We sell games for family rooms and want an LED air hockey table for two or four players. Buyers compare these tables by field size, lights and automatic scoring.

1. Volume is 5,000 tables a year. This is a mid-priced product: cost matters, but it must not look or feel cheap.
2. The table fits a floor space of 2.6 x 1.4 m. The field is at least 1.8 x 0.9 m and about twice as long as wide.
3. The rail top stands 700 to 900 mm above the floor. The table can be levelled on a floor that is 20 mm out.
4. Mass is at most 130 kg, so that four people can lift it.
5. A person may sit on a rail: 800 N downward anywhere on it, outer edge included, must not tip or break the table.
6. Pucks are 75 mm and strikers 96 mm across, so that common spares fit. A puck of up to 25 g floats everywhere on the field.
7. Goals are counted without help. A striker can't enter a goal. The puck comes back to the player who let it in, without reaching under the table.
8. Both players can read the score and the time left from their own ends.
9. Rails, goals, pucks and strikers light up. Any coin cell is shut in as UL 4200A asks.
10. Supply is 120 V, 60 Hz, at most 100 W. Nothing above 12 V lies outside a closed housing or a sheathed cord.
11. Use is indoors. Storage may reach 50 °C, and nothing may buckle.
12. The maker builds games furniture from wood panels and plastics. It can't mould anything longer than 450 mm, and assembly is by hand with ordinary drivers and keys.

# The design

## How large a field the mass allows

Rails 102 mm wide leave room for lights, leads and fixings. A table filling the whole 2.6 x 1.4 m would weigh too much: scaled by area from the chosen size, 125 x 3.64/2.85 = 160 kg. I choose 2286 x 1245 mm. The field is then 2082 x 1041 mm, 2 to 1, and the table weighs 125 kg. The rail top is at 815 mm.

## The loads that matter

- **Puck:** 25 g over a 68 mm well needs 0.245 N/3,632 mm² = 68 Pa.
- **Tipping:** the feet stand 356.5 mm either side of the centre line. 800 N at the outer edge tips with 800 x 0.266 = 213 Nm. The table's weight resists with 125 x 9.81 x 0.3565 = 437 Nm, a little less on the blower's side.
- **Heat:** PVC rails grow more than the wooden bed.

## Choices weighed

| Question | Chosen | Alternative | Why it loses |
|---|---|---|---|
| Air to the holes | grooves in the bed core, fed from a chamber across the middle | a full air box under the bed | a second 15 mm MDF panel adds about 26 kg: 151 kg |
| Leg position | inboard, splayed 11° lengthwise | at the corners, 2 m apart | the same beams reach 31 MPa at their joints, where plywood bears about 30 |
| Scorer | console on the side rail | overhead gantry | reads better from the ends, but needs posts on both rails and gives players something to pull on |
| Goal sensing | eight crossing infrared beams | one beam | a puck on edge is 6.4 mm thick in a 78.5 mm throat and can pass beside it |

## Getting air to 2,048 holes

The 1 mm PVC sheet has 64 x 32 holes of 1 mm at 32 mm pitch. Wherever the puck lies, at least two are under its well. The 15 mm MDF core has a channel 12.7 wide and 7 deep under each row. Ports join the middle 24 rows to the chamber, and six cross channels feed the rest.

At 220 Pa the holes pass 0.63 x 1,608 mm² x 19.1 m/s = 70 m³/h. The bought fan gives 220 m³/h free and 300 Pa shut off, so 220 Pa is a fair estimate, to be tested. It stands in the chamber and draws from below through a finger guard.

## Carrying a person on the rail

Two long beams of 36 mm plywood and four cross beams of 18 mm, all 122 mm high, are notched into each other and glued to bed and walls. Three M8 bolts hold each hollow leg to a long beam, with their heads in recesses, and the leg's top meets the bed.

The worst case I find for the long beams is all 800 N on the outer edge over a cross beam 330 mm from the middle. The near long beam takes 800 x 1,035.5/826 = 1,003 N. Between leg bolts 1,286 mm apart, that makes 1,003 x 313 x 973/1,286 = 238 Nm. The joint leaves 49 mm of depth: 238,000/(36 x 49²/6) = 17 MPa, where plywood bears about 30. That ignores help from the bed. Long beams of 18 mm, halved evenly, would save about 7 kg but reach 26 MPa, too thin a margin.

The cross beams' worst case is a corner, if the side wall alone brings the load to the last of them. That beam takes 800 x 813/570 = 1,141 N, 209.5 mm outside the long beam's middle, which makes 239 Nm. Its joint leaves 63 mm of depth: 239,000/(18 x 63²/6) = 20 MPa. Halved evenly, it would keep 56 mm and reach 25.

A person at a corner puts 800 x (979/713) x (1,977/1,668) N on the nearest foot, and the table adds 307 N: about 1,600 N in all. Levellers rated at 120 kg, or 1,177 N, would fall short there, so these are rated at 200 kg, or 1,962 N. The foot caps must be tested at 1,600 N.

## Rails that bounce, light up and grow

At nearly 2 m the side rails can't be moulded, so all rails are extruded PVC with walls of mostly 3 mm. The side rails' section holds the lamp boards, the leads and a channel for M8 slot nuts, bolted from below. The end rails have a second section, without the lamp slots. An opal strip closes the lamp openings in the side rails.

A side rail of 1961 mm grows 1961 x 64e-6 x 30 = 3.8 mm more than the bed between 20 and 50 °C. Its two seams give 5 mm. An end rail grows 1.8 mm, and its seams give 2.4 mm. Corner caps with a 45 mm field radius, larger than the puck's 37.5, keep a puck from wedging.

## Goal, count and return

The goal slot is 264 wide and 13 high. A 6.4 mm puck passes; a striker's 20 mm rim doesn't. A ribbed deflector turns the puck down past the bed's edge. It falls through the infrared beams into a catcher, whose 35° ramp lets a finger draw it out through a 140 x 38 mouth in the end wall.

## Keeping mains and coin cells shut in

Inlet, switch and 5 V supply sit in a closed flame-retardant tub under the chamber's floor. Sheathed cords leave it through strain relief bushings. Lights and scorer run on 5 V. Each puck's coin cell lies under a cap with two captive screws, and a captive slider works its switch. Strikers have a rechargeable cell.

## Pieces and how they are made

| Pieces | Material | Process and what it asks |
|---|---|---|
| Playing sheet | PVC | drilled and routed in one set-up |
| Bed core, chamber floor | MDF | routed from both sides; round inside corners |
| Beams, chamber walls, brackets, support boards | plywood | routed or sawn; 10 mm relief holes clear the cutter's radius in the beams' joints; each long beam is glued up from two 18 mm layers |
| Walls, aprons, leg panels, legs | MDF | sawn or routed, drilled, painted |
| Blocks | pine | sawn batten |
| Rails, leg trim; light strip | PVC; acrylic | extruded and sawn, rails then drilled and the goal slot routed; a constant section along each piece |
| Corner posts | aluminium 6063-T6 | extruded, drilled, powder-coated |
| Caps, covers, bezels, catchers, deflectors, lens holders, foot caps, console, puck sliders | ABS | moulded; draft, thin walls, cored bosses; longest 380 mm |
| Blower box; its lid | ABS V0; PC V0 | moulded; die-cut |
| Goal lenses, console pane, strikers, pucks | PC | moulded; the pucks' M2 inserts are melted in at the moulding shop |
| Keypad; felt pads | silicone; felt | pressed; die-cut |
| Circuit boards | FR4 | etched and populated |

At 5,000 tables a year, small moulds and extrusion dies pay. The large flat pieces need no moulds or dies, only drilling jigs.

Bought: fan, 5 V supply, fused inlet with switch, bushings, levellers, cells and their clips, slide switches, foam strip, cable clips and all fasteners.

## Order of assembly

1. Glue sheet and beams to the core.
2. Wire the blower unit on the bench and screw it under the bed.
3. Fit catchers, sensors and walls.
4. Load the rails with lights and nuts; bolt them on, then the caps, covers and bezels.
5. With a bolt and key, draw the tee nuts into the legs' cheeks before the legs are glued up, and the foot nuts into their caps; screw in the levellers and lock a stop nut on each stud's end with threadlocking adhesive, the end pointing down so that none runs onto the ABS cap, which it can crack. Bolt on legs and leg panels; fit feet, aprons and corner posts. Set each leveller 15 mm out before the table is stood up.
6. Fit goal lenses and console, then build the strikers and pucks.

## Check against the brief

| Need | Verdict |
|---|---|
| 1. Volume, price | processes suit 5,000 a year; not costed |
| 2. Floor space, field | met: 2286 x 1245; field 2082 x 1041 |
| 3. Height, levelling | met: 815 mm with the levellers right in, 830 as set up; from there a spanner lifts a leg by nearly 28 mm, to 858 at most |
| 4. Mass | to be weighed: 125 kg by calculation, against 130 |
| 5. 800 N on a rail | tipping met: 213 against about 430 Nm; levellers met: about 1,600 N at a corner against a rating of 1,962 N; strength of the rails, also over the goals, corner caps, beams and foot caps to be tested: the long beams reach 17 MPa and the cross beams 20, against about 30 |
| 6. Puck and striker | sizes met: 75 and 96 mm; play by four missed: the model has two strikers, and two more must be added; 68 Pa needed from a 220 Pa supply, floating to be tested |
| 7. Goals | striker kept out: met; return at the conceding end: met; counting to be tested |
| 8. Readable score | to be tested: the console faces across the table, about 64° off square for a player at an end |
| 9. Lights, coin cell | lights missed on the end rails, which light up only at the goal: a section with lamp slots, lamp boards and a strip on either side of the goal, their leads and the 5 V load have to be worked out; lights met on side rails, goals, pucks and strikers; UL 4200A to be tested |
| 10. Supply | met: at 120 V the fan takes 50 x (120/115)² = 54 W and the 5 V supply, at 80% efficiency, 25/0.8 = 31 W: 85 W against 100; mains in tub, fan housing and sheathed cords |
| 11. 50 °C | rails met: 3.8 of 5 mm and 1.8 of 2.4 mm; the PVC sheet and leg trim, glued to MDF, to be tested |
| 12. Maker | mouldings met: longest 380 mm; hand tools met: screws and bolts need only drivers and keys, tee nuts and foot nuts are drawn in with a bolt and key, and the pucks come to assembly with their M2 inserts melted in |

Trade-offs I accept:

- The beams' ears behind the aprons make the cabinet 285 mm deep without its legs, aprons and console, which means a deep carton.
- The infrared beams are steady, not pulsed, so lamps and eyes must be bought in matched groups.

Still open:

- Single lamps may show as dots behind the light strip, as they stand 79 mm apart and close to it. That could look cheap, so closer lamps or a denser strip must be tried before the boards are ordered.
- Some mouldings keep sharp inside corners, which need a look before tooling, and a radius wherever they take load or blows.

A leveller that turned only with its leg lifted, or could be unscrewed right out, might trap a hand. Its hexagon comes clear of the foot cap after 11 mm of lift, so each leveller is set 15 mm out, where a 14 mm spanner reaches it while the leg stands. A 40 mm stud would lift by 23 mm in all and leave too little for a floor that is 20 mm out; the 60 mm stud lifts by 43, and there the stop nut on its end meets the foot cap.

The model that follows doesn't have the end rails' lights or the other two strikers yet, and the lights must be settled before dies are ordered. The tests of the rails, corner caps, beams and foot caps hold up its release, because people could be hurt.

design.py (build123d, millimetres) builds the pieces and their assembly, and ends with product, the parts list, where each made piece names the folder of its shop programs. Its other words: bodies: what moves as one, the first standing still; joins: how the copies of a body hold; joints: a tree, each at 0 in the pose drawn; loose: taken away before the rest moves; stops: copies that meet at the end of a range; followers: pushed along until they touch; cables: drawn only; order: each copy with the way it comes from, and how far; show: about six seconds of the product at work; pushed: stays until it is moved on; carries: the load of its use; yearly: how many are made in a year; spec: the ratings, loads, sizes and flows of such a product. Part 1 of 3:

FILE: design.py
"""LED air hockey table, 7.5 ft: cabinet on four splayed legs, air bed, lit rails, scorer, two strikers and two pucks."""
import math

from build123d import *


# Common to mouldings and boards
SHELL, DRAFT, PCB_T = 2.5, 1, 1.6
PLAY, FIT = 0.2, 0.5  # clearance of mouldings, and of cut or extruded pieces

# Rails and corner caps. An inset is measured from the table's outer edge, a rail's section from its inner foot.
LENGTH, WIDTH, HEIGHT = 2286, 1245, 815
RAIL_W, RAIL_H, RAIL_LIP, RAIL_R = 102, 40, 9, 8
RAIL_T, RAIL_FOOT, LIGHT_ROOM, CABLE_ROOM = 3, 60, 16, 46.5  # wall, sole and chambers of the profile
NUT_Y, NUT_SLOT, NUT_ROOF = 26, 14, 10.2  # channel for M8 slot nuts, 13.5 wide; its roof presses their sprung balls in by 0.5
END_ROOF_T = 2.2  # in an end rail that roof is thinner, so that the goal slot takes all of it away
BALL_X, DETENT_D = 11.65, 2.5  # a nut's ball clicks into a hole of the roof when its thread is over the bolt hole
RIB_W, RIB_H = 6, 13  # screw rib under the top
SIDE_BOLTS, END_BOLTS = (-750, -250, 250, 750), (-300, 300)
CAP, CAP_R, FIELD_R = 160, 40, 45
SEAM, END_SEAM = 2.5, 1.2  # at each end of a side rail and an end rail: room to grow by 40 K of warmth
CAP_SCREWS, CAP_RIBS = [(-62, -62), (-70, -135), (-135, -70)], (225, 180, 270)  # bosses, and the way that a rib runs from each
LAMP_Z, LAMP_D, STRIP_Z, STRIP_H = 28, 8, 11, 4
LAMPS, SECTIONS, SECTION_H = 5, 5, 33.3  # 25 pairs of lamps a side, behind each hole and behind the strip, on five boards
LAMP_BOARD_Y, LINK_X, LINK_Z, GUIDE, LINING_T = 9, 165, 18, 2, 1.8  # a board's place in the rail, its plugs and guides, and the strip's back
WIRE_D, WIRE_Y, SIDE_WIRE, END_WIRE, GOAL_WIRE = 9.5, 11.2, 965, 220, 110  # cable holes; they pass a 3-way JST PH plug, 7.8 x 4.5
LEAD_D = 20  # passes the console lead's 8-way JST PH plug, 17.8 x 4.5
SIDE_RAIL, END_RAIL = LENGTH - 2 * (CAP + SEAM), WIDTH - 2 * (CAP + END_SEAM)
SECTION_L = (LENGTH - 2 * (CAP + FIT)) / SECTIONS  # the boards grow no more than the bed, and reach from cap to cap
LAMP_PITCH = SECTION_L / LAMPS

# Air bed
SHEET_T, CORE_T, BED_INSET = 1, 15, 32
AIR_D, AIR_PITCH, AIR_COLUMNS, AIR_ROWS = 1, 32, 64, 32
CHANNEL_W, CHANNEL_H, PORT_L, PORTS, CROSS_CHANNELS = 12.7, 7, 160, 24, (-256, -192, -128, 128, 192, 256)
BED_Z = HEIGHT - RAIL_H
CORE_Z = BED_Z - SHEET_T - CORE_T
BED_L, BED_W = LENGTH - 2 * BED_INSET, WIDTH - 2 * BED_INSET
AIR_L, AIR_W = (AIR_COLUMNS - 1) * AIR_PITCH, (AIR_ROWS - 1) * AIR_PITCH

# Cabinet
WALL_T, WALL_INSET, WALL_END, WALL_Z, LEAN = 18, 8, 72, 640, 12
COVER_R, COVER_SCREW = 35, (142, 46)  # the screw along and into the wall's lower edge
BEAM_T, BEAM_XS, CHAMBER_X, FLOOR_T = 18, (-900, -330, 330, 900), 140, 15
HOUSING, BED_HOUSING, RELIEF_D, ROUTED_R = 5, 3, 10, 7  # housings and halving joints
EAR_W, EAR_H, TRUNK_D, TRUNK_Z = 60, 110, 16, 660  # a beam's ears behind the aprons, and its hole for the leads
BLOCK, BLOCK_L, BLOCK_PITCH, CLEAT_DROP, HANGER_DROP = 28, 90, 44, 88, 62
APRON_T, APRON_H, APRON_INSET, APRON_END = 15, 130, 71, 17
SLOT = (76, 46, 8)  # switch slot in the far apron
POST_W, POST_DROP = 27, 2
POST_T, POST_FLANGE, POST_SCREW, POST_ZS = 2, 52, 42, (30, 100)
SLOPE, WALL_TOP = math.tan(math.radians(LEAN)), BED_Z + RAIL_LIP
WALL_H = (WALL_TOP - WALL_Z) / math.cos(math.radians(LEAN))
BEAM_H = CORE_Z + BED_HOUSING - WALL_Z

# Goals
GOAL_W, GOAL_H, GOAL_DEPTH, GOAL_R = 264, 13, 80, 7  # the slot's height and depth
DROP = 112  # inset of the bed's edge at a goal: 78.5 from the end wall, so that a puck on edge falls through
DEFLECTOR_L, DEFLECTOR_NOSE, DEFLECTOR_ZS = 260, 60, (12.5, 10.5, -15)  # inset of its nose; its top, nose and foot above the bed
DEFLECTOR_H, DEFLECTOR_RIB, DEFLECTOR_SCREW = 30, 13, 18  # depth and pitch of its ribs, and its screws under the wall's top
GOAL_LENS, GOAL_LENS_H, GOAL_LIP, GOAL_NOSE = 41, 6, 14, 2.4
HOLDER_W, HOLDER_H, HOLDER_SCREW, HOLDER_SCREW_Y = 13, 9, 123, 46.5
TONGUE_END = HOLDER_SCREW_Y + 5.9  # the lens's tongue runs on past its screws by twice their size
GOAL_BOARD, GOAL_LAMP_PITCH, GOAL_T, TONGUE_T, SLEEVE_T = (240, 22, 1), 88, 2, 1.5, 2
BEZEL, MOUTH, BEZEL_DROP, BEZEL_SCREW = (170, 58, 20), (140, 38, 12), 83, 79
CATCHER_TOP, CATCHER_FLOOR, CATCHER_H, CATCHER_BACK, RAMP = 137, 80, 74, 140, 35  # its floor lies 3 under the sill, and rises to it at this angle
EYE_X, EYE_INSET, EYES_A_BOARD, EYE_PITCH, EYE_WINDOW = 156, 71.5, 4, 17, 4.5  # light barrier: each side's lamp shines on the four eyes opposite
EYE_SCREWS, EYE_BOARD, EYE_PLUG, STANDOFF = 51, (74, 40), (0, -14), 6
HOLDER_Y = GOAL_LENS + HOLDER_W / 2

# Legs and leg panels. A place on a leg is given from its inner edge, level, and from the floor.
LEG_X, LEG_Y, LEG_W, LEG_T, SPLAY = 724, 356.5, 225, 77, 11
CHEEK_T, EDGE_T, EDGE_LIP = 15, 18, 6
TRIM, TRIM_NOSE, TRIM_R, TRIM_T, FOOT_H = 20, 36, 20, 2, 12
FOOT_GAP, NUT_SEAT, NUT_AF, NUT_H = 2, 13, 13, 6.8  # each foot cap stands on a leveller in an ISO 4032 M8 nut
CRUSH_D, CRUSH_AF, CRUSH_LEAD = 1, 12.5, 1.5  # crush ribs in the nut's pocket, which grip any nut from 12.73 to 13 across flats
LEVELLER_D, LEVELLER_L, LEVELLER_AF, M8_PITCH = 40, 60, 14, 1.25  # base, stud and hexagon
FOOT_ROOF = 3.5  # over the foot nut; the stop nut on the stud's end meets it from above
LIFT = LEVELLER_L - 2 * NUT_H - FOOT_ROOF  # a leveller's whole way; its hexagon is clear of the foot cap after 11
PANEL_T, PANEL_H, PANEL_Z, PANEL_LAP, END_PANEL = 15, 200, 328, 95, 205
LEG_BOLTS, PANEL_BOLTS = [(60, 725), (165, 725), (112, 675)], [(50, 368), (50, 488)]
BRACKET_W, BRACKET_BOLTS = 65, [(35, 40), (35, 160)]
BRACE_H, BRACE_XS, BRACE_SCREWS = 100, (-330, 330), (25, 75)
RAKE = math.tan(math.radians(SPLAY))
BEAM_Y, PANEL_Y = LEG_Y + LEG_T / 2 + BEAM_T / 2, LEG_Y - LEG_T / 2
BEAM_YS, BRACE_L = (-BEAM_Y, BEAM_Y), 2 * (PANEL_Y - PANEL_T + HOUSING)
LONG_T, JOINT_Z = 2 * BEAM_T, 54  # a long beam has two layers; the joints, at this height, leave the thinner cross beams more depth
LONG_YS = (-BEAM_Y - BEAM_T / 2, BEAM_Y + BEAM_T / 2)  # middles of the long beams; BEAM_Y is the middle of the inner layer
LEG_L = (CORE_Z - FOOT_H) / math.cos(math.radians(SPLAY))

# Blower: 220 Pa under the sheet at 70 m3/h; the puck floats on 53 Pa. It stands in the air chamber, inlet down.
FAN, FAN_T, FAN_FLANGE, FAN_PITCH, FAN_BORE, WHEEL_D, FAN_Y = 220, 56, 4, 200, 110, 160, 260
SEAL_W, SEAL_T, GROOVE_W, GROOVE_H, GASKET_D = 6, 4.5, 6.35, 3, 130  # foam in grooves, squeezed by a third
SEAL = 2 * CHAMBER_X - 13, 2 * BEAM_Y - 13, 4  # centre line of the chamber's seal, inside the screws
CLIP_X, CLIP_YS, CLIP_H, CLIP_SCREW, CLIP_T = 135, (378, 60), 6.2, 13, 2.6  # P-clips for the leads

# Blower box: a plate with a guard over the fan's inlet, a closed tub for the mains parts, and the junction board outside both. Its z runs down from its lid.
BOX, BOX_T, BOX_Y, BOX_LUGS, LID_T = (222, 350, 10), 2, 358, (206, 220), 1.5
GUARD, GUARD_AT = (140, 140, 40), (0, FAN_Y - BOX_Y)
TUB, TUB_AT = (100, 180, 72), (45, 80)
BUSH_D, BUSH_FLATS, BUSH_ROOM, CORD_D = 11.1, 10, 16, 6  # hole for a strain relief bushing, and room for its head
FAN_BUSH, LOW_BUSH, CORD_R = (25, 24), (74, 94), 22  # where the fan's cord and the 5 V cord leave the tub, and the radius of their bends
SUPPLY, SUPPLY_AT, SUPPLY_PITCH = (78, 51, 28), (45, 39), 55
INLET_CUT, INLET_X, INLET_Z = (47.5, 27.5), TUB_AT[0], 42  # cut-out for an IEC 60320 C14 inlet with switch
INLET_TABS, SWITCH_TABS = [(-7, -15.5), (7, -15.5), (0, -11.5)], [(-4, 10.5), (4, 10.5), (-4, 17.5), (4, 17.5)]  # live, neutral, earth; in and out
HUB_BOARD, HUB_AT, HUB_SCREWS, HUB_POST = (56, 130), (-52, 65), (46, 120), 6  # junction board
HUB_PLUGS = {"supply": (-12, -48), "console": (-12, 40), **{name: (12, 48 - 13 * k) for k, name in enumerate(("rail 1", "rail 2", "light 1", "light 2", "eye 1", "eye 2", "eye 3", "eye 4"))}}
FLOOR_Z = WALL_Z - FLOOR_T

# Scorer console: a spindle about an axis just under the rail top, cut flat at front and back
CONSOLE_L, CONSOLE_H, CONSOLE_SINK, CONSOLE_INSET, CONSOLE_SCREW = 390, 76, 5, 32, 160
CONSOLE_FRONT, CONSOLE_BACK, CONSOLE_TILT, CONSOLE_R = 38, 24, 8, 5
WINDOW_W, WINDOW_H, SCORE_AT, TIMER_Z = 250, 61, (62, 30), 37
DISPLAY_H, TACT_H, FACE_GAP = 8, 7, 9.2  # displays and tact switches stand between the board and the smoked pane
KEY, KEYS, KEY_PITCH, KEY_Z = (10, 8, 3), 5, 14, 14
FACE_SCREWS, CONSOLE_PLUG = [(x, 29) for x in (-86, -37.5, 37.5, 86)], (0, 52)

# Strikers and pucks
STRIKER_D, RIM_H, DISH_Z, KNOB_D, STRIKER_H = 96, 20, 14, 40, 64
STRIKER_BOARD_Z, STRIKER_BOARD_D, STRIKER_SCREW_R, CELL_PADS = 5.5, 88, 33, 19
FELT_T, WELL_D, GATE_FLAT = 1, 5, 0.8  # a flat on the base's rim keeps the gate's vestige off the shell
USB_AT, USB_ROOM = (0, 33), (12, 10, 2)  # the socket looks up through the dish; its opening takes the largest Micro-B plug, 10.6 x 8.5
STRIKER_SWITCH, SWITCH_BODY, LEVER, THROW = Pos(-33, 0) * Rot(0, 0, 90), (8.6, 4.4, 4.5), (2, 1.5, 4), 2  # its lever stands 1.8 out of a finger dish
PUCK_D, PUCK_H, PUCK_RIM, PUCK_WELL, PUCK_ROOM = 75, 6.4, 3.5, 0.5, 22  # the standard 75 puck
PUCK_FLOOR, PUCK_BOARD_T, PUCK_CAP_T, PUCK_SCREW_Y, PUCK_SINK, PUCK_BOSS, KEEPER_T = 1.6, 0.8, 1.2, 15, 0.3, 6, 0.3
CELL_D, CELL_H, CELL_MINUS, STRAP_W, STRAP_FOOT = 20, 1.6, 17.6, 5, 2.3  # the CR2016 cell and its clip
PUCK_SWITCH, PUCK_LEVER, PUCK_THROW = Rot(0, 0, 135) * Pos(0, -13.2), (1.3, 1.6, 0.65), 1.5  # a PCM12 slide switch, lever outward
SLIDER, SLIDER_KNOB, SLIDER_Y, SLIDER_DISH = (8, 3.2, 1.7), (3, 2.6, 2.2), -3.4, (13, 7, 0.7)  # its knob stands 1.1 out of a finger dish, 0.1 under the rim
RED_STRIKER, BLUE_STRIKER, RED_PUCK, BLUE_PUCK = (-813, 101), (714, 110), (-539, 63), (487, 170)

# Screw holes
BOLT_D, TEE_D, CLEAR_D, CLEAR_35, CLEAR_29, CLEAR_22, SINK_D, WASHER_D, WASHER_T = 9, 10, 4.5, 4, 3.2, 2.5, 8, 24, 2
PILOT_4, PILOT_35, PILOT_29, PILOT_22, PILOT_DEPTH, EDGE_DEPTH, DEEP_PILOT = 2.8, 2.5, 2.3, 1.9, 12, 19, 33  # by screw size

UP = (Align.CENTER, Align.CENTER, Align.MIN)
FLIP = Rot(180, 0, 0)
BOTH = (-1, 1)


def grid(dx, dy, nx=2, ny=2):
    return GridLocations(dx, dy, nx, ny).local_locations


def on_leg(across, z):
    return across - z * RAKE, z


def wall_inset(z, depth=0):
    """The inset, at height z, of the plane that lies so deep under a wall's outer face."""
    return WALL_INSET + depth / math.cos(math.radians(LEAN)) + (WALL_TOP - z) * SLOPE


# Frames. Along an edge of the table x runs with the edge and y points out; on a panel y points up and z inward.
NEAR, FAR = SIDES = [Rot(0, 0, a) * Pos(0, WIDTH / 2) for a in (180, 0)]
ENDS = [Rot(0, 0, a) * Pos(0, LENGTH / 2) for a in (90, -90)]
CORNERS = [Pos(x * LENGTH / 2, y * WIDTH / 2) * Rot(0, 0, 90 * k) for k, (x, y) in enumerate([(1, 1), (-1, 1), (-1, -1), (1, -1)])]
HALVES = [Rot(0, 0, 180), Rot(0, 0, 0)]
UPRIGHT = Rot(90, 0, 0)
RAIL = Pos(0, -RAIL_W, BED_Z)
WALL = Pos(0, -WALL_INSET, WALL_TOP) * Rot(90 - LEAN, 0, 0)
APRON = Pos(0, -APRON_INSET, WALL_Z - APRON_H) * UPRIGHT
BRACKET = Pos(*on_leg(END_PANEL, PANEL_Z)) * Rot(0, 0, SPLAY) * Pos(HOUSING - PANEL_T - BRACKET_W, 0)
DEFLECTOR = WALL * Pos(0, 0, WALL_T)
BLOWER = Pos(0, BOX_Y, FLOOR_Z - LID_T) * Rot(0, 180, 0)
INLET = Pos(0, TUB_AT[1] + TUB[1] / 2) * Rot(DRAFT - 90, 0, 0) * Pos(INLET_X, -INLET_Z)
CONSOLE = FAR * Pos(0, -CONSOLE_INSET, HEIGHT)
FACE = Pos(0, -CONSOLE_FRONT) * Rot(90 - CONSOLE_TILT, 0, 0)

# Holes that several pieces share
RAIL_BOLTS = [edge * Pos(x, NUT_Y - RAIL_W) for edges, xs in ((SIDES, SIDE_BOLTS), (ENDS, END_BOLTS)) for edge in edges for x in xs]
CAP_HOLES = [corner * Pos(at) for corner in CORNERS for at in CAP_SCREWS]
WIRE_HOLES = [edge * Pos(x, WIRE_Y - RAIL_W) for edges, x in ((SIDES, SIDE_WIRE), (ENDS, END_WIRE)) for edge in edges]
LEAD_HOLE = FAR * Pos(0, CABLE_ROOM - RAIL_W)
BED_HOLES = [(BOLT_D, RAIL_BOLTS), (CLEAR_D, CAP_HOLES), (WIRE_D, WIRE_HOLES), (LEAD_D, [LEAD_HOLE])]
EYE_HOLES = [Pos(0, y * EYE_SCREWS / 2) * Pos(x * EYE_X, -EYE_INSET) for x in BOTH for y in BOTH]
CATCHER_PILOTS = [end * at for end in ENDS for at in EYE_HOLES]
FAN_HOLES = [Pos(0, FAN_Y, FLOOR_T) * at for at in grid(FAN_PITCH, FAN_PITCH)]
CLIP_HOLES = [Pos(CLIP_X - CLIP_SCREW, y) for y in CLIP_YS]
LUG_HOLES = [Pos(0, BOX_Y) * at for at in grid(*BOX_LUGS)]
CORD_HOLE = Pos(-FAN_BUSH[0], BOX_Y + FAN_BUSH[1])
CHAMBER_SCREWS = (-330, -110, 110, 330)
FLOOR_HOLES = [Pos(x * CHAMBER_X, y) for x in BOTH for y in CHAMBER_SCREWS]
COVER_HOLES = [Pos(-a, -b) for a, b in (COVER_SCREW, COVER_SCREW[::-1])]
HOLDER_HOLES = [Pos(x * HOLDER_SCREW, HOLDER_SCREW_Y) for x in BOTH]
HOLDER_WELLS = [Pos(x * HOLDER_SCREW, (HOLDER_SCREW_Y - HOLDER_Y) / 2) for x in BOTH]  # between the screw and the holder's middle, for even walls
BEZEL_HOLES = [Pos(x * BEZEL_SCREW, -BEZEL_DROP) for x in BOTH]
DEFLECTOR_HOLES = [Pos(0, -DEFLECTOR_SCREW) * at for at in grid(6 * DEFLECTOR_RIB, 0, 4, 1)]
DEFLECTOR_PILOTS = [at * Pos(0, 0, WALL_T) for at in DEFLECTOR_HOLES]
BRACE_HOLES = [Pos(x, PANEL_Z + PANEL_H - z) for x in BRACE_XS for z in BRACE_SCREWS]
LAMP_XS = [at.position.X for at in grid(LAMP_PITCH, 0, LAMPS * SECTIONS, 1)]
INNER_TEES = [on_leg(*at) for at in PANEL_BOLTS] + [tuple((BRACKET * Pos(at)).position)[:2] for at in BRACKET_BOLTS]
OUTER_TEES = [on_leg(*at) for at in LEG_BOLTS]
BEAM_BOLTS = [(side * (LEG_X + x), z - WALL_Z) for side in BOTH for x, z in OUTER_TEES]
PANEL_HOLES = [(side * (LEG_X + x), z) for side in BOTH for x, z in INNER_TEES[:2]]
BRACE_PILOTS = [Pos(x * BRACE_L / 2, -z) * Rot(0, 90 * x, 0) for x in BOTH for z in BRACE_SCREWS]
BRACKET_PILOT = Pos(BRACKET_W - HOUSING - BLOCK / 2, PANEL_H / 2)
FOOT_PILOT = Pos(on_leg(LEG_W / 2, FOOT_H)) * UPRIGHT
CHAMBER_PILOTS = [Pos(x, 0) * UPRIGHT for x in CHAMBER_SCREWS]
BLOCK_HOLES = [Pos(x * BLOCK_PITCH / 2, 0, BLOCK) for x in BOTH] + [Pos(0, -BLOCK / 2, BLOCK / 2) * UPRIGHT]
POST_HOLES = [Pos(0, 0, z) * at for z in POST_ZS for at in (Pos(-POST_SCREW, -APRON_T - POST_T) * UPRIGHT, Pos(-APRON_T - POST_T, -POST_SCREW) * Rot(0, -90, 0))]
GOAL_DROPS = [end * Pos(0, -DROP / 2) for end in ENDS]
SLOT_AT = -INLET_X, FLOOR_Z - LID_T - INLET_Z - WALL_Z + APRON_H

# Holes in the rails: places, diameter and depth
SIDE_DETENTS, END_DETENTS = (([Pos(x + BALL_X, NUT_Y, NUT_ROOF) * FLIP for x in xs], DETENT_D, RAIL_T + 2) for xs in (SIDE_BOLTS, END_BOLTS))
SIDE_RAIL_HOLES = [([Pos(x, 0, LAMP_Z) * UPRIGHT for x in LAMP_XS], LAMP_D, 2 * RAIL_T), ([Pos(SIDE_WIRE, WIRE_Y) * FLIP], WIRE_D, 3 * RAIL_T), SIDE_DETENTS]
CONSOLE_HOLES = [([Pos(0, CABLE_ROOM, RAIL_H)], LEAD_D, RAIL_H + 5), ([Pos(x * CONSOLE_SCREW, RAIL_W - CONSOLE_INSET, RAIL_H) for x in BOTH], PILOT_29, RIB_H + 2)]
END_RAIL_HOLES = [([Pos(END_WIRE, WIRE_Y) * FLIP, Pos(GOAL_WIRE, WIRE_Y, RAIL_H)], WIRE_D, 3 * RAIL_T), ([at * Pos(0, 0, RAIL_H) for at in HOLDER_HOLES], PILOT_29, RIB_H + 2), END_DETENTS]


def cleats(beams, y=-CLEAT_DROP, z=WALL_T):
    """Blocks on a wall's inner face, one on the inboard side of each beam."""
    return [Pos(x - math.copysign(BEAM_T + BLOCK, x) / 2, y, z) * Rot(0, 0, -math.copysign(90, x)) for x in beams]


def hangers(beams):
    """Blocks on an apron's inner face, one beside each beam's ear."""
    return cleats(beams, APRON_H - HANGER_DROP, APRON_T)

def corner_blocks():
    """Blocks on an end panel's inner face, one beside each bracket."""
    return cleats([x * (PANEL_Y - BEAM_T / 2) for x in BOTH], PANEL_H / 2, PANEL_T)


def pairs(blocks):
    """The two screws that hold each block to its panel, where they enter the panel."""
    return [block * Pos(x * BLOCK_PITCH / 2, 0) for block in blocks for x in BOTH]


def beam_outline(span):
    """A beam's ends are housed in the walls, and an ear hangs behind each apron."""
    low, high = (span / 2 - wall_inset(z, WALL_T - HOUSING) for z in (WALL_Z, WALL_Z + BEAM_H))
    ear = span / 2 - APRON_INSET - APRON_T
    half = [(ear - EAR_W, 0), (ear - EAR_W, -EAR_H), (ear, -EAR_H), (ear, 0), (low, 0), (high, BEAM_H)]
    return half + [(-x, y) for x, y in half[::-1]]


def reliefs(span, crossings, width):
    """Holes that clear the cutter's radius from the corners of the halving joints and the ears."""
    return [(x + side * width / 2, JOINT_Z) for x in crossings for side in BOTH] + [beam_outline(span)[k] for k in (0, 3, -4, -1)]


def post_pilots(span):
    return [Pos(x * (span / 2 - APRON_INSET - POST_SCREW), z - POST_DROP, APRON_T) for x in BOTH for z in POST_ZS]


def beam_pilots(span):
    """Where the screws of the wall's and the apron's blocks enter a beam's face."""
    places = [(panel * block * Pos(0, 0, BLOCK / 2)).position for panel, block in ((WALL, cleats([0])[0]), (APRON, hangers([0])[0]))]
    return [Pos(x * (span / 2 + at.Y), at.Z - WALL_Z) for at in places for x in BOTH]


def edge_pilots(span):
    """The corner covers' screws in a wall's lower edge."""
    return [WALL.inverse() * Pos(x * (span / 2 - COVER_SCREW[0]), -COVER_SCREW[1], WALL_Z) * FLIP for x in BOTH]

def drafted(width, depth, radius, height, z=0, draft=DRAFT):
    """A rounded block that rises from z, or hangs from it, and narrows as it goes."""
    with BuildPart() as block:
        with BuildSketch():
            RectangleRounded(width, depth, radius) if radius else Rectangle(width, depth)
        extrude(amount=abs(height), taper=draft)
    return Pos(0, 0, z) * Rot(0, 0 if height > 0 else 180, 0) * block.part


def post(d, height, z=0, draft=DRAFT):
    """A round boss or core that rises from z, or hangs from it, with draft."""
    return Solid.make_cone(d / 2, d / 2 - abs(height) * math.tan(math.radians(draft)), abs(height), Plane((0, 0, z), z_dir=(0, 0, height)))


def turned(*profile):
    with BuildPart() as part:
        with BuildSketch(Plane.XZ):
            Polygon(*profile, align=None)
        revolve(axis=Axis.Z)
    return part.part


# ---- Air bed

def bed_outline():
    with BuildSketch() as outline:
        Rectangle(BED_L, BED_W)
        with Locations(*GOAL_DROPS):
            RectangleRounded(GOAL_W, DROP, GOAL_R, mode=Mode.SUBTRACT)  # the puck drops through here
        for d, places in BED_HOLES:
            with Locations(*places):
                Circle(d / 2, mode=Mode.SUBTRACT)
    return outline.face()


def make_playing_sheet():
    outline = bed_outline()
    air_holes = [Wire.make_circle(AIR_D / 2, Plane(at)) for at in grid(AIR_PITCH, AIR_PITCH, AIR_COLUMNS, AIR_ROWS)]
    with BuildPart() as sheet:
        extrude(Face(outline.outer_wire(), outline.inner_wires() + air_holes), SHEET_T, dir=(0, 0, 1), clean=False)
    return sheet.part


def make_bed_core():
    with BuildPart() as core:
        extrude(bed_outline(), CORE_T, dir=(0, 0, 1))
        with BuildSketch(Plane.XY.offset(CORE_T)):  # a channel under each row of air holes
            with GridLocations(0, AIR_PITCH, 1, AIR_ROWS):
                SlotCenterToCenter(AIR_L, CHANNEL_W)
            with Locations(*[(x, 0) for x in CROSS_CHANNELS]):
                SlotCenterToCenter(AIR_W, CHANNEL_W, rotation=90)
        extrude(amount=-CHANNEL_H, mode=Mode.SUBTRACT)
        with BuildSketch():  # ports from the air chamber
            with GridLocations(0, AIR_PITCH, 1, PORTS):
                SlotCenterToCenter(PORT_L, CHANNEL_W)
        extrude(amount=CORE_T, mode=Mode.SUBTRACT)
        with BuildSketch():  # housings for the beams
            with Locations(*[(0, y) for y in LONG_YS]):
                Rectangle(LENGTH, LONG_T + FIT)
            with Locations(*[(x, 0) for x in BEAM_XS]):
                Rectangle(BEAM_T + FIT, WIDTH)
            with GridLocations(2 * CHAMBER_X, 0, 2, 1):
                Rectangle(BEAM_T + FIT, 2 * BEAM_Y)
        extrude(amount=BED_HOUSING, mode=Mode.SUBTRACT)
        with Locations(*CATCHER_PILOTS):
            Hole(PILOT_35 / 2, PILOT_DEPTH)
    return core.part


# ---- Cabinet

def beam(span, crossings, edge, width=BEAM_T):
    """A layer of a beam, notched for crossing beams of that width from the edge at that height."""
    with BuildPart() as part:
        with BuildSketch():
            Polygon(*beam_outline(span), align=None)
            with Locations(*[(x, edge) for x in crossings]):
                Rectangle(width + FIT, 2 * abs(edge - JOINT_Z), mode=Mode.SUBTRACT)
            for d, places in ((RELIEF_D, reliefs(span, crossings, width)), (PILOT_4, beam_pilots(span))):
                with Locations(*places):
                    Circle(d / 2, mode=Mode.SUBTRACT)
        extrude(amount=BEAM_T / 2, both=True)
    return part.part


def make_cross_beam():
    with BuildPart() as part:
        add(beam(WIDTH, LONG_YS, 0, LONG_T))
        with Locations((0, TRUNK_Z - WALL_Z)):
            Hole(TRUNK_D / 2)
    return part.part


def make_long_beam():
    layer = beam(LENGTH, BEAM_XS, BEAM_H)
    with BuildPart() as part:
        add([layer, Pos(0, 0, -BEAM_T) * layer])
        with Locations(*[(x * CHAMBER_X, BEAM_H / 2, BEAM_T / 2) for x in BOTH]):
            Box(BEAM_T + FIT, BEAM_H, 2 * HOUSING, mode=Mode.SUBTRACT)
        with Locations(*BEAM_BOLTS):
            Hole(BOLT_D / 2)
        with Locations(*[(*at, -BEAM_T / 2) for at in BEAM_BOLTS]):  # recesses through the outer layer for washers and heads
            Cylinder(WASHER_D / 2 + 2, 2 * BEAM_T, align=(Align.CENTER, Align.CENTER, Align.MAX), mode=Mode.SUBTRACT)
    return part.part


def make_chamber_wall():
    with BuildPart() as wall:
        Box(2 * (BEAM_Y + HOUSING) - BEAM_T, BEAM_H, BEAM_T, align=(Align.CENTER, Align.MIN, Align.CENTER))
        with Locations(*CHAMBER_PILOTS):
            Hole(PILOT_4 / 2, DEEP_PILOT)
    return wall.part


def round_seal(width):
    return Circle((GASKET_D + width) / 2, mode=Mode.PRIVATE) - Circle((GASKET_D - width) / 2, mode=Mode.PRIVATE)


def long_seal(width):
    outer, inner = (RectangleRounded(SEAL[0] + w, SEAL[1] + w, SEAL[2] + w / 2, mode=Mode.PRIVATE) for w in (width, -width))
    return outer - inner


def make_chamber_floor():
    grooves = [long_seal(GROOVE_W), Pos(0, FAN_Y) * round_seal(GROOVE_W)]
    with BuildPart() as floor:
        with BuildSketch():
            with Locations((0, -BEAM_Y - BEAM_T / 2)):
                Rectangle(2 * CHAMBER_X + BEAM_T, BEAM_Y + BEAM_T / 2 + BOX_Y + BOX[1] / 2, align=(Align.CENTER, Align.MIN))
            for at, d in (((0, FAN_Y), FAN_BORE), (CORD_HOLE, BUSH_ROOM)):  # the blower's inlet, and room for its cord's bushing
                with Locations(at):
                    Circle(d / 2, mode=Mode.SUBTRACT)
        extrude(amount=FLOOR_T)
        with BuildSketch(Plane.XY.offset(FLOOR_T)):
            add(grooves)
        extrude(amount=-GROOVE_H, mode=Mode.SUBTRACT)
        with Locations(*[at * FLIP for at in FLOOR_HOLES]):
            CounterSinkHole(CLEAR_D / 2, SINK_D / 2, counter_sink_angle=90)
        with Locations(*FAN_HOLES, *LUG_HOLES, *CLIP_HOLES):
            Hole(PILOT_35 / 2, PILOT_DEPTH)
    return floor.part


def wall_section():
    return [(0, 0), (-WALL_T * SLOPE, WALL_T), (-WALL_H - WALL_T * SLOPE, WALL_T), (-WALL_H, 0)]


def wall(span, beams, joints, width):
    with BuildPart() as part:
        with BuildSketch(Plane.YZ):
            Polygon(*wall_section(), align=None)
        extrude(amount=span / 2 - WALL_END, both=True)
        with Locations(*[(x, 0, WALL_T) for x in joints]):
            Box(width + FIT, 3 * WALL_H, 2 * HOUSING, mode=Mode.SUBTRACT)
        with Locations(*pairs(cleats(beams))):
            Hole(PILOT_4 / 2, PILOT_DEPTH + 1)
        with Locations(*edge_pilots(span)):
            Hole(PILOT_35 / 2, EDGE_DEPTH)
    return part.part


def make_side_wall():
    return wall(LENGTH, BEAM_XS, BEAM_XS, BEAM_T)


def sleeve(play=0):
    """Length, height and corner radius of the bezel's sleeve."""
    return MOUTH[0] + 2 * (SLEEVE_T + play), MOUTH[1] + 2 * (SLEEVE_T + play), MOUTH[2] + SLEEVE_T + play


def make_end_wall():
    with BuildPart() as part:
        add(wall(WIDTH, BEAM_YS, LONG_YS, LONG_T))
        with BuildSketch(Pos(0, -BEZEL_DROP)):
            RectangleRounded(*sleeve(FIT))
        extrude(amount=WALL_T, mode=Mode.SUBTRACT)
        with Locations(*BEZEL_HOLES):
            Hole(PILOT_29 / 2, PILOT_DEPTH)
        with Locations(*DEFLECTOR_PILOTS):
            Hole(PILOT_35 / 2, PILOT_DEPTH + 2)
    return part.part


def make_block():
    with BuildPart() as block:
        Box(BLOCK_L, BLOCK, BLOCK, align=UP)
        with Locations(*BLOCK_HOLES):
            CounterSinkHole(CLEAR_D / 2, SINK_D / 2, counter_sink_angle=90)
    return block.part


def cover_prism(depth, radius, low, reach=2 * CAP):
    """A rounded corner that leans with both walls, from the walls' top down to low; depth is taken under their face."""
    drop = WALL_TOP - low
    with BuildPart() as prism:
        with BuildSketch(Plane.XY.offset(WALL_TOP)) as plan:
            with Locations((-wall_inset(WALL_TOP, depth), -wall_inset(WALL_TOP, depth))):
                Rectangle(reach, reach, align=Align.MAX)
            fillet(plan.vertices().sort_by(Axis((0, 0, 0), (1, 1, 0)))[-1], radius)
        extrude(amount=drop * math.hypot(1, SLOPE, SLOPE), dir=(-SLOPE, -SLOPE, -1))
    return prism.part


def make_corner_cover():
    with BuildPart() as cover:
        add(cover_prism(-SHELL, COVER_R, WALL_Z - SHELL, CAP - wall_inset(WALL_TOP, -SHELL)))
        add(cover_prism(0, COVER_R - SHELL, WALL_Z), mode=Mode.SUBTRACT)
        add(cover_prism(WALL_T, COVER_R - WALL_T, WALL_Z - 2 * SHELL), mode=Mode.SUBTRACT)  # leaves a ledge under the walls
        with Locations(*[at * Pos(0, 0, WALL_Z) for at in COVER_HOLES]):
            Hole(CLEAR_35 / 2, SHELL)
    return cover.part


def apron(span, beams):
    with BuildPart() as part:
        Box(span - 2 * (APRON_INSET + APRON_END), APRON_H, APRON_T, align=(Align.CENTER, Align.MIN, Align.MIN))
        for d, places in ((PILOT_4, pairs(hangers(beams))), (PILOT_35, post_pilots(span))):
            with Locations(*places):
                Hole(d / 2, PILOT_DEPTH)
    return part.part


def make_side_apron():
    return apron(LENGTH, BEAM_XS)


def make_end_apron():
    return apron(WIDTH, BEAM_YS)


def make_switch_apron():
    with BuildPart() as part:
        add(make_side_apron())
        with BuildSketch(Pos(SLOT_AT)):
            RectangleRounded(*SLOT)
        extrude(amount=APRON_T, mode=Mode.SUBTRACT)
    return part.part


def post_section():
    """Two channels at a right angle, which take the aprons' ends."""
    inner = -APRON_T - POST_T
    with BuildSketch() as section:
        Polygon((POST_T, POST_T), (-POST_W, POST_T), (-POST_W, FIT), (inner + FIT, FIT), (inner + FIT, -APRON_T), (-POST_FLANGE, -APRON_T), (-POST_FLANGE, inner), (inner, inner),
                (inner, -POST_FLANGE), (-APRON_T, -POST_FLANGE), (-APRON_T, inner + FIT), (FIT, inner + FIT), (FIT, -POST_W), (POST_T, -POST_W), align=None)
        fillet(section.vertices().sort_by_distance((POST_T, POST_T))[0], 10)
        with BuildSketch(mode=Mode.SUBTRACT) as hollow:
            Rectangle(APRON_T - FIT, APRON_T - FIT, align=Align.MAX)
            fillet(hollow.vertices().sort_by_distance((0, 0))[0], 10 - POST_T)
    return section.face()


def make_corner_post():
    with BuildPart() as part:
        extrude(post_section(), APRON_H + POST_DROP, dir=(0, 0, 1))
        with Locations(*POST_HOLES):
            Hole(CLEAR_35 / 2, POST_T + 1)
    return part.part


# ---- Rails

def rail_section(lit):
    """The extruded profile: y from the playing edge outward, z from the bed."""
    def room(y0, y1, z0, z1, mode=Mode.SUBTRACT):
        with Locations((y0, z0)):
            Rectangle(y1 - y0, z1 - z0, align=Align.MIN, mode=mode)

    t, top, rib = RAIL_T, RAIL_H - RAIL_T, RAIL_W - CONSOLE_INSET if lit else HOLDER_SCREW_Y
    with BuildSketch() as section:
        Polygon((0, 0), (RAIL_FOOT, 0), (RAIL_FOOT, RAIL_LIP), (RAIL_W, RAIL_LIP), (RAIL_W, RAIL_H), (0, RAIL_H), align=None)
        room(t, LIGHT_ROOM, t, top)
        room(NUT_Y - NUT_SLOT / 2, NUT_Y + NUT_SLOT / 2, t, NUT_ROOF)
        room(NUT_Y - BOLT_D / 2, NUT_Y + BOLT_D / 2, 0, t)
        room(NUT_Y - NUT_SLOT / 2, NUT_Y + NUT_SLOT / 2, NUT_ROOF + (t if lit else END_ROOF_T), top)
        room(NUT_Y + NUT_SLOT / 2 + t, RAIL_FOOT - t, t, top)
        room(RAIL_FOOT, RAIL_W - t, RAIL_LIP + t, top)
        room(rib - RIB_W / 2, rib + RIB_W / 2, RAIL_H - RIB_H, top, Mode.ADD)
        for corner, r in (((RAIL_W, RAIL_H), RAIL_R), ((RAIL_W - t, top), RAIL_R - t), ((0, RAIL_H), t)):
            fillet(section.vertices().sort_by_distance(corner)[0], r)
        if lit:  # a slit and grooves for the light strip, and slots for the boards behind it
            room(0, t, STRIP_Z - STRIP_H / 2, STRIP_Z + STRIP_H / 2)
            front, back = LAMP_BOARD_Y - PCB_T - PLAY, LAMP_BOARD_Y + PLAY
            for z, lip in ((t, t + GUIDE), (top - GUIDE, top - 2 * GUIDE)):
                room(t, front, z, z + GUIDE, Mode.ADD)
                room(t + LINING_T + 2 * PLAY, front, lip, lip + GUIDE, Mode.ADD)
                room(back, back + GUIDE, z, z + GUIDE, Mode.ADD)
        else:  # a quirk runs on at the strip's level
            room(0, 1, RAIL_LIP - 1.5, RAIL_LIP)
    return section.face()


def rail(lit, length, holes):
    with BuildPart() as part:
        extrude(Plane.YZ * rail_section(lit), length / 2, both=True)
        for places, d, depth in holes:
            with Locations(*places):
                Hole(d / 2, depth)
    return part.part


def make_side_rail():
    return rail(True, SIDE_RAIL, SIDE_RAIL_HOLES)


def make_console_rail():
    return rail(True, SIDE_RAIL, SIDE_RAIL_HOLES + CONSOLE_HOLES)


def make_end_rail():
    with BuildPart() as part:
        add(rail(False, END_RAIL, END_RAIL_HOLES))
        with BuildSketch():  # the goal slot
            RectangleRounded(GOAL_W, 2 * GOAL_DEPTH, GOAL_R)
        extrude(amount=GOAL_H, mode=Mode.SUBTRACT)
    return part.part


def strip_section():
    """A rib that fills the rail's slit, on a back that closes the lamp holes from inside."""
    with BuildSketch() as section:
        with Locations((0, STRIP_Z)):
            Rectangle(RAIL_T, STRIP_H - FIT, align=(Align.MIN, Align.CENTER))
        with Locations((RAIL_T, RAIL_H / 2)):
            Rectangle(LINING_T, RAIL_H - 2 * (RAIL_T + GUIDE + FIT), align=(Align.MIN, Align.CENTER))
    return section.face()


def make_light_strip():
    with BuildPart() as strip:
        extrude(Plane.YZ * strip_section(), SIDE_RAIL / 2, both=True)
    return strip.part


def make_rail_board():
    with BuildPart() as board:
        Box(SECTION_L, SECTION_H, PCB_T, align=(Align.CENTER, Align.MIN, Align.MIN))
    return board.part


def cap_body(wall=0):
    """The corner cap as a solid, or the room inside a wall of that thickness."""
    out, end, arm = -wall, wall - CAP, wall - RAIL_W
    with BuildPart() as body:
        with BuildSketch() as plan:
            Polygon((out, out), (end, out), (end, arm), (arm, arm), (arm, end), (out, end), align=None)
            fillet(plan.vertices().sort_by_distance((out, out))[0], CAP_R - wall)
            fillet(plan.vertices().sort_by_distance((arm, arm))[0], FIELD_R + wall)
        extrude(amount=RAIL_H - wall, taper=DRAFT)
        top = [edge for edge in body.edges().group_by(Axis.Z)[-1] if min(edge.center().X, edge.center().Y) > end + 2]
        fillet([edge for edge in top if max(edge.center().X, edge.center().Y) > -CAP_R], RAIL_R - wall)
        if not wall:
            fillet([edge for edge in top if max(edge.center().X, edge.center().Y) < -CAP_R], RAIL_T)
    return body.part


def cap_relief():
    """What the cap leaves free above the walls: all outside the rail's sole."""
    with BuildPart() as relief:
        with BuildSketch(Plane.YZ):
            Polygon((RAIL_FOOT - RAIL_W, 0), (CAP, 0), (CAP, RAIL_LIP), (RAIL_FOOT - RAIL_W + 3, RAIL_LIP), align=None)
        extrude(amount=2 * CAP, both=True)
        mirror(about=Plane((0, 0, 0), z_dir=(1, -1, 0)))
    return relief.part


def make_corner_cap():
    with BuildPart() as cap:
        add(cap_body())
        with BuildPart(mode=Mode.SUBTRACT):
            add(cap_body(RAIL_T))
            with Locations(*[Pos(at) * Rot(0, 0, angle) * Pos(40, 0) for at, angle in zip(CAP_SCREWS, CAP_RIBS)]):  # ribs back the wall that the puck hits
                add(drafted(80, 2.2, 0, RAIL_T - RAIL_H, RAIL_H - RAIL_T, 0.55), mode=Mode.SUBTRACT)
        add(cap_relief(), mode=Mode.SUBTRACT)
        with Locations(*CAP_SCREWS):
            add(post(9.8, RAIL_T - RAIL_H, RAIL_H - RAIL_T))
            add(post(3.6, RAIL_H - RAIL_T, draft=0.55), mode=Mode.SUBTRACT)
    return cap.part


# ---- Goals

def lens_room(wall=GOAL_T):
    """The room inside a goal lens, or with no wall the lens as a solid."""
    return Pos(0, (GOAL_LENS - GOAL_NOSE) / 2) * drafted(GOAL_W - 2 * wall, GOAL_LENS + GOAL_NOSE - 2 * wall, 0, GOAL_LENS_H - wall)

def make_goal_lens():
    with BuildPart() as lens:
        add(lens_room(0))
        fillet(lens.edges().group_by(Axis.Z)[-1], 1)
        add(lens_room(), mode=Mode.SUBTRACT)
        with Locations((0, GOAL_T / 2 - GOAL_NOSE)):
            add(drafted(GOAL_W, GOAL_T, 0, -GOAL_LIP))
        with Locations((0, GOAL_LENS - 1)):  # a tongue, screwed down under the holder
            Box(GOAL_W - 5, TONGUE_END - GOAL_LENS + 1, TONGUE_T, align=(Align.CENTER, Align.MIN, Align.MIN))
        with Locations(*HOLDER_HOLES):
            Hole(CLEAR_29 / 2)
    return lens.part


def holder_body():
    with BuildPart() as body:
        add(drafted(GOAL_W, HOLDER_W - PLAY, 2, HOLDER_H))
        fillet(body.edges().group_by(Axis.Z)[-1], 1)
        with Locations(*HOLDER_WELLS):
            add(post(7.4, 2 * TONGUE_T - HOLDER_H, HOLDER_H), mode=Mode.SUBTRACT)
    return body.part


def make_lens_holder():
    with BuildPart() as holder:
        add(holder_body())
        with BuildPart(mode=Mode.SUBTRACT):
            add(drafted(GOAL_W - 4.2, HOLDER_W - 4.2, 0, HOLDER_H - GOAL_T))
            with Locations(*HOLDER_WELLS):
                add(post(11, -HOLDER_H, HOLDER_H), mode=Mode.SUBTRACT)
        with Locations((0, TONGUE_END + FIT - HOLDER_Y)):  # a rebate for the lens's tongue
            Box(GOAL_W - 4.4, HOLDER_W, TONGUE_T, align=(Align.CENTER, Align.MAX, Align.MIN), mode=Mode.SUBTRACT)
        with Locations((0, -HOLDER_Y)), Locations(*HOLDER_HOLES):
            Hole(CLEAR_29 / 2)
    return holder.part


def make_goal_board():
    with BuildPart() as board:
        Box(*GOAL_BOARD, align=UP)
    return board.part


def deflector_section():
    """y from the table's end, z from the bed."""
    top, nose, foot = DEFLECTOR_ZS
    return [(-wall_inset(BED_Z + top, WALL_T), top), (-DEFLECTOR_NOSE, top), (-DEFLECTOR_NOSE, nose), (-wall_inset(BED_Z + foot, WALL_T), foot)]

def deflector_body(wall=0):
    """The wedge as a solid that stands on the end wall's face, or the room inside it."""
    with BuildPart() as body:
        with BuildSketch(DEFLECTOR.inverse() * Pos(0, 0, BED_Z) * Plane.YZ.location) as section:
            Polygon(*deflector_section(), align=None)
            if wall:
                offset(amount=-wall, kind=Kind.INTERSECTION)
                fillet(section.vertices().sort_by(Axis.X)[0], 0.5)
        extrude(amount=DEFLECTOR_L, both=True)
        if wall:  # open toward the end wall
            extrude(body.faces().sort_by(Axis.Z)[0], wall)
        add(drafted(DEFLECTOR_L - 2 * wall, 4 * DEFLECTOR_H, 0, 2 * DEFLECTOR_H), mode=Mode.INTERSECT)
    return body.part


def deflector_wells():
    return [at * post(7.8, -DEFLECTOR_H, DEFLECTOR_H + SHELL, 0.55) for at in DEFLECTOR_HOLES]


def make_goal_deflector():  # turns a shot down into the catcher; the end rail's web lies over it and takes the blow
    with BuildPart() as wedge:
        add(deflector_body())
        with BuildPart(mode=Mode.SUBTRACT):
            add(deflector_body(SHELL))
            with GridLocations(DEFLECTOR_RIB, 0, DEFLECTOR_L // DEFLECTOR_RIB - 1, 1):
                add(drafted(2, 3 * DEFLECTOR_H, 0, -DEFLECTOR_H, DEFLECTOR_H, 0.55), mode=Mode.SUBTRACT)
            with Locations(*DEFLECTOR_HOLES):
                add(post(11.2, -DEFLECTOR_H, DEFLECTOR_H, 0.55), mode=Mode.SUBTRACT)
        add(deflector_wells(), mode=Mode.SUBTRACT)
        with Locations(*DEFLECTOR_HOLES):
            Hole(CLEAR_35 / 2, 2 * SHELL)
    return wedge.part


CATCHER_WALL = Pos(0, 0, -CORE_Z) * DEFLECTOR  # the end wall's inner face, seen from the bed's underside


def catcher_body(wall=SHELL):
    """The funnel under a goal as a solid that ends at the end wall, or with no wall the room inside it."""
    side = wall * math.hypot(1, (CATCHER_TOP - CATCHER_FLOOR) / CATCHER_H)
    low, floor = -CATCHER_H - wall, CATCHER_FLOOR + side - wall * (CATCHER_TOP - CATCHER_FLOOR) / CATCHER_H
    sill = CATCHER_WALL * Pos(0, -BEZEL_DROP - MOUTH[1] / 2 + FIT)
    with BuildPart() as body:
        with BuildSketch(Plane.XZ):
            Polygon((-CATCHER_TOP - side, 0), (-floor, low), (floor, low), (CATCHER_TOP + side, 0), align=None)
        extrude(amount=2 * CATCHER_BACK)
        split(bisect_by=Plane(Pos(0, -CATCHER_BACK - wall) * Rot(3 * DRAFT - 90, 0, 0)))
        fillet([edge for edge in body.edges() if edge.center().Z < -1 and edge.center().Y < -1], 4 + wall)
        split(bisect_by=Plane(Pos(sill.position) * Rot(RAMP, 0, 0)).offset(-wall))  # a finger draws the puck up this ramp and out
        split(bisect_by=Plane(CATCHER_WALL).offset(FIT if wall else 0))
    return body.part


def catcher_hoods():
    """A dark room over each sensor board, which is its lid; a rib parts the lamp from the eyes."""
    length, width, height = 2 * (EYE_X + FIT) + EYE_BOARD[1], 2 * (EYE_INSET + FIT) + EYE_BOARD[0], SHELL + STANDOFF + PCB_T
    with BuildPart() as hoods:
        add(drafted(length + 2 * SLEEVE_T, width + 2 * SLEEVE_T, SLEEVE_T + FIT, -height))
        add(drafted(length, width, FIT, height - SHELL, -height), mode=Mode.SUBTRACT)
        with Locations((0, -EYE_INSET)), GridLocations(0, EYE_SCREWS, 1, 2):
            add(drafted(2 * EYE_X, 1.6, 0, -STANDOFF, -SHELL))
        split(bisect_by=Plane(CATCHER_WALL).offset(FIT))
    return hoods.part


def make_puck_catcher():
    insets = [EYE_INSET + at.position.X for at in grid(EYE_PITCH, 0, EYES_A_BOARD + 1, 1)]
    windows = [(insets[0] - EYE_WINDOW, 3 * EYE_WINDOW)] + [(inset, EYE_WINDOW) for inset in insets[1:]]  # the first is open to the end wall
    with BuildPart() as catcher:
        add([catcher_body(), catcher_hoods()])
        add(catcher_body(0), mode=Mode.SUBTRACT)
        with Locations(*EYE_HOLES):
            add(post(8, -STANDOFF, -SHELL))
            add(post(4.2, -SHELL - STANDOFF), mode=Mode.SUBTRACT)
        for inset, width in windows:
            with Locations(*[(x * CATCHER_TOP, -inset) for x in BOTH]):
                add(drafted(14, width, 0, -20), mode=Mode.SUBTRACT)
    return catcher.part


def make_sensor_board():
    with BuildPart() as board:
        Box(*EYE_BOARD, PCB_T, align=UP)
        with GridLocations(EYE_SCREWS, 0, 2, 1):
            Hole(CLEAR_35 / 2)
    return board.part


def bezel_mouth():
    with BuildPart() as mouth:
        add([drafted(*MOUTH, -WALL_T), drafted(MOUTH[0] + 2 * SHELL, MOUTH[1] + 2 * SHELL, MOUTH[2] + SHELL, -SHELL, SHELL, 45)])
    return mouth.part


def make_bezel():
    with BuildPart() as bezel:
        add(drafted(*BEZEL, SHELL, draft=20))
        add(drafted(*sleeve(), -WALL_T))
        add(bezel_mouth(), mode=Mode.SUBTRACT)
        with GridLocations(2 * BEZEL_SCREW, 0, 2, 1):
            Hole(CLEAR_29 / 2)
    return bezel.part


# ---- Legs and leg panels

def cheek(tees):
    lip = EDGE_LIP / math.cos(math.radians(SPLAY))
    with BuildPart() as part:
        with BuildSketch():
            Polygon(on_leg(lip, FOOT_H), on_leg(LEG_W - lip, FOOT_H), on_leg(LEG_W - lip, CORE_Z), on_leg(lip, CORE_Z), align=None)
            with Locations(*tees):
                Circle(TEE_D / 2, mode=Mode.SUBTRACT)
        extrude(amount=CHEEK_T / 2, both=True)
        with Locations(FOOT_PILOT):
            Hole(PILOT_35 / 2, EDGE_DEPTH)
    return part.part


def make_outer_cheek():
    return cheek(OUTER_TEES)


def make_inner_cheek():
    return cheek(INNER_TEES)


def along_leg(section):
    """A section run along the leg, with both ends cut level."""
    with BuildPart() as part:
        extrude(Plane.YZ * section, LEG_L, both=True)
        for end in BOTH:
            split(bisect_by=Plane((end * LEG_L / 2, 0, 0), z_dir=(-end, 0, -end * RAKE)))
    return part.part


def make_leg_edge():
    with BuildSketch() as section:
        Rectangle(LEG_T, EDGE_LIP, align=(Align.CENTER, Align.MIN))
        Rectangle(LEG_T - 2 * CHEEK_T, EDGE_T, align=(Align.CENTER, Align.MIN))  # a rebate each side takes a cheek
    return along_leg(section.face())


def trim_section():
    with BuildSketch() as section:
        Polygon((-LEG_T / 2, 0), (LEG_T / 2, 0), (LEG_T / 2, TRIM_T), (TRIM_NOSE / 2, TRIM), (-TRIM_NOSE / 2, TRIM), (-LEG_T / 2, TRIM_T), align=None)
        fillet(section.vertices().group_by(Axis.Y)[-1], TRIM_R)
        offset(amount=-TRIM_T, mode=Mode.SUBTRACT)
    return section.face()


def make_leg_trim():
    return along_leg(trim_section())


def foot_plan():
    side, nose = LEG_T / 2 + 1, LEG_W / 2 + TRIM + 1.5
    with BuildSketch() as plan:
        Polygon((-LEG_W / 2 - 1, -side), (LEG_W / 2 + 3, -side), (nose, -TRIM_NOSE / 2 - 1), (nose, TRIM_NOSE / 2 + 1), (LEG_W / 2 + 3, side), (-LEG_W / 2 - 1, side), align=None)
        fillet(plan.vertices(), 4)
    return plan.sketch


def foot_body():
    """The cap as a solid, with a cone that rises into the leg and carries the leveller's nut."""
    r, top = LEG_T / 2 - CHEEK_T - FIT, NUT_SEAT + NUT_H + FOOT_ROOF
    with BuildPart() as body:
        extrude(Pos(0, 0, FOOT_GAP) * foot_plan(), FOOT_H - FOOT_GAP, taper=DRAFT)
        add(turned((0, FOOT_H), (r, FOOT_H), (9, top), (0, top)))
    return body.part


def make_foot_cap():
    well = LEVELLER_D / 2 + 1.2
    rib = turned((0, 0), (CRUSH_D / 2, CRUSH_LEAD), (CRUSH_D / 2, NUT_H), (0, NUT_H))
    with BuildPart() as foot:
        add(foot_body())
        with BuildSketch(Plane.XY.offset(FOOT_GAP)):  # cored from below, between ribs
            offset(foot_plan(), -SHELL)
            with GridLocations(LEG_W / 5, 0, 4, 1):
                Rectangle(1.6, 2 * LEG_T, mode=Mode.SUBTRACT)
            Rectangle(2 * LEG_W, 1.6, mode=Mode.SUBTRACT)
            Circle(well + 2, mode=Mode.SUBTRACT)
        extrude(amount=FOOT_H - FOOT_GAP - SHELL, dir=(0, 0, 1), taper=DRAFT, mode=Mode.SUBTRACT)
        add(turned((0, FOOT_GAP), (well, FOOT_GAP), (well - 0.2, 10), (10.4, 18.6), (9.5, 18.6), (9.4, NUT_SEAT), (0, NUT_SEAT)), mode=Mode.SUBTRACT)
        with BuildSketch(Plane.XY.offset(NUT_SEAT)):  # the nut is drawn in with a bolt, and bears on the roof
            RegularPolygon((NUT_AF + PLAY) / 2, 6, major_radius=False)
        extrude(amount=NUT_H, mode=Mode.SUBTRACT)
        with Locations((0, 0, NUT_SEAT)), PolarLocations((CRUSH_AF + CRUSH_D) / 2, 6, 30):
            add(rib)
        Hole(BOLT_D / 2)
        with GridLocations(0, LEG_T - CHEEK_T, 1, 2):
            Hole(CLEAR_35 / 2)
    return foot.part


def make_side_panel():
    ends = [(LEG_X + x, z) for x, z in (on_leg(PANEL_LAP, PANEL_Z), on_leg(PANEL_LAP, PANEL_Z + PANEL_H))]
    with BuildPart() as panel:
        with BuildSketch():
            Polygon(*ends, *[(-x, z) for x, z in ends[::-1]], align=None)
            with Locations(*PANEL_HOLES):
                Circle(BOLT_D / 2, mode=Mode.SUBTRACT)
        extrude(amount=PANEL_T)
        with BuildSketch(Plane.XY.offset(PANEL_T)):  # housings for the support boards
            with Locations(*[(x, PANEL_Z + PANEL_H) for x in BRACE_XS]):
                RectangleRounded(BEAM_T + FIT, 2 * (BRACE_H + ROUTED_R), ROUTED_R)
        extrude(amount=-HOUSING, mode=Mode.SUBTRACT)
        with Locations(*[at * FLIP for at in BRACE_HOLES]):
            CounterSinkHole(CLEAR_D / 2, SINK_D / 2, counter_sink_angle=90)
    return panel.part


def make_end_panel():
    with BuildPart() as panel:
        Box(2 * PANEL_Y, PANEL_H, PANEL_T, align=(Align.CENTER, Align.MIN, Align.MIN))
        with Locations(*[(x * PANEL_Y, 0, PANEL_T) for x in BOTH]):
            Box(2 * BEAM_T, 2 * PANEL_H, 2 * HOUSING, mode=Mode.SUBTRACT)  # rebates for the brackets
        with Locations(*pairs(corner_blocks())):
            Hole(PILOT_4 / 2, PILOT_DEPTH)
    return panel.part
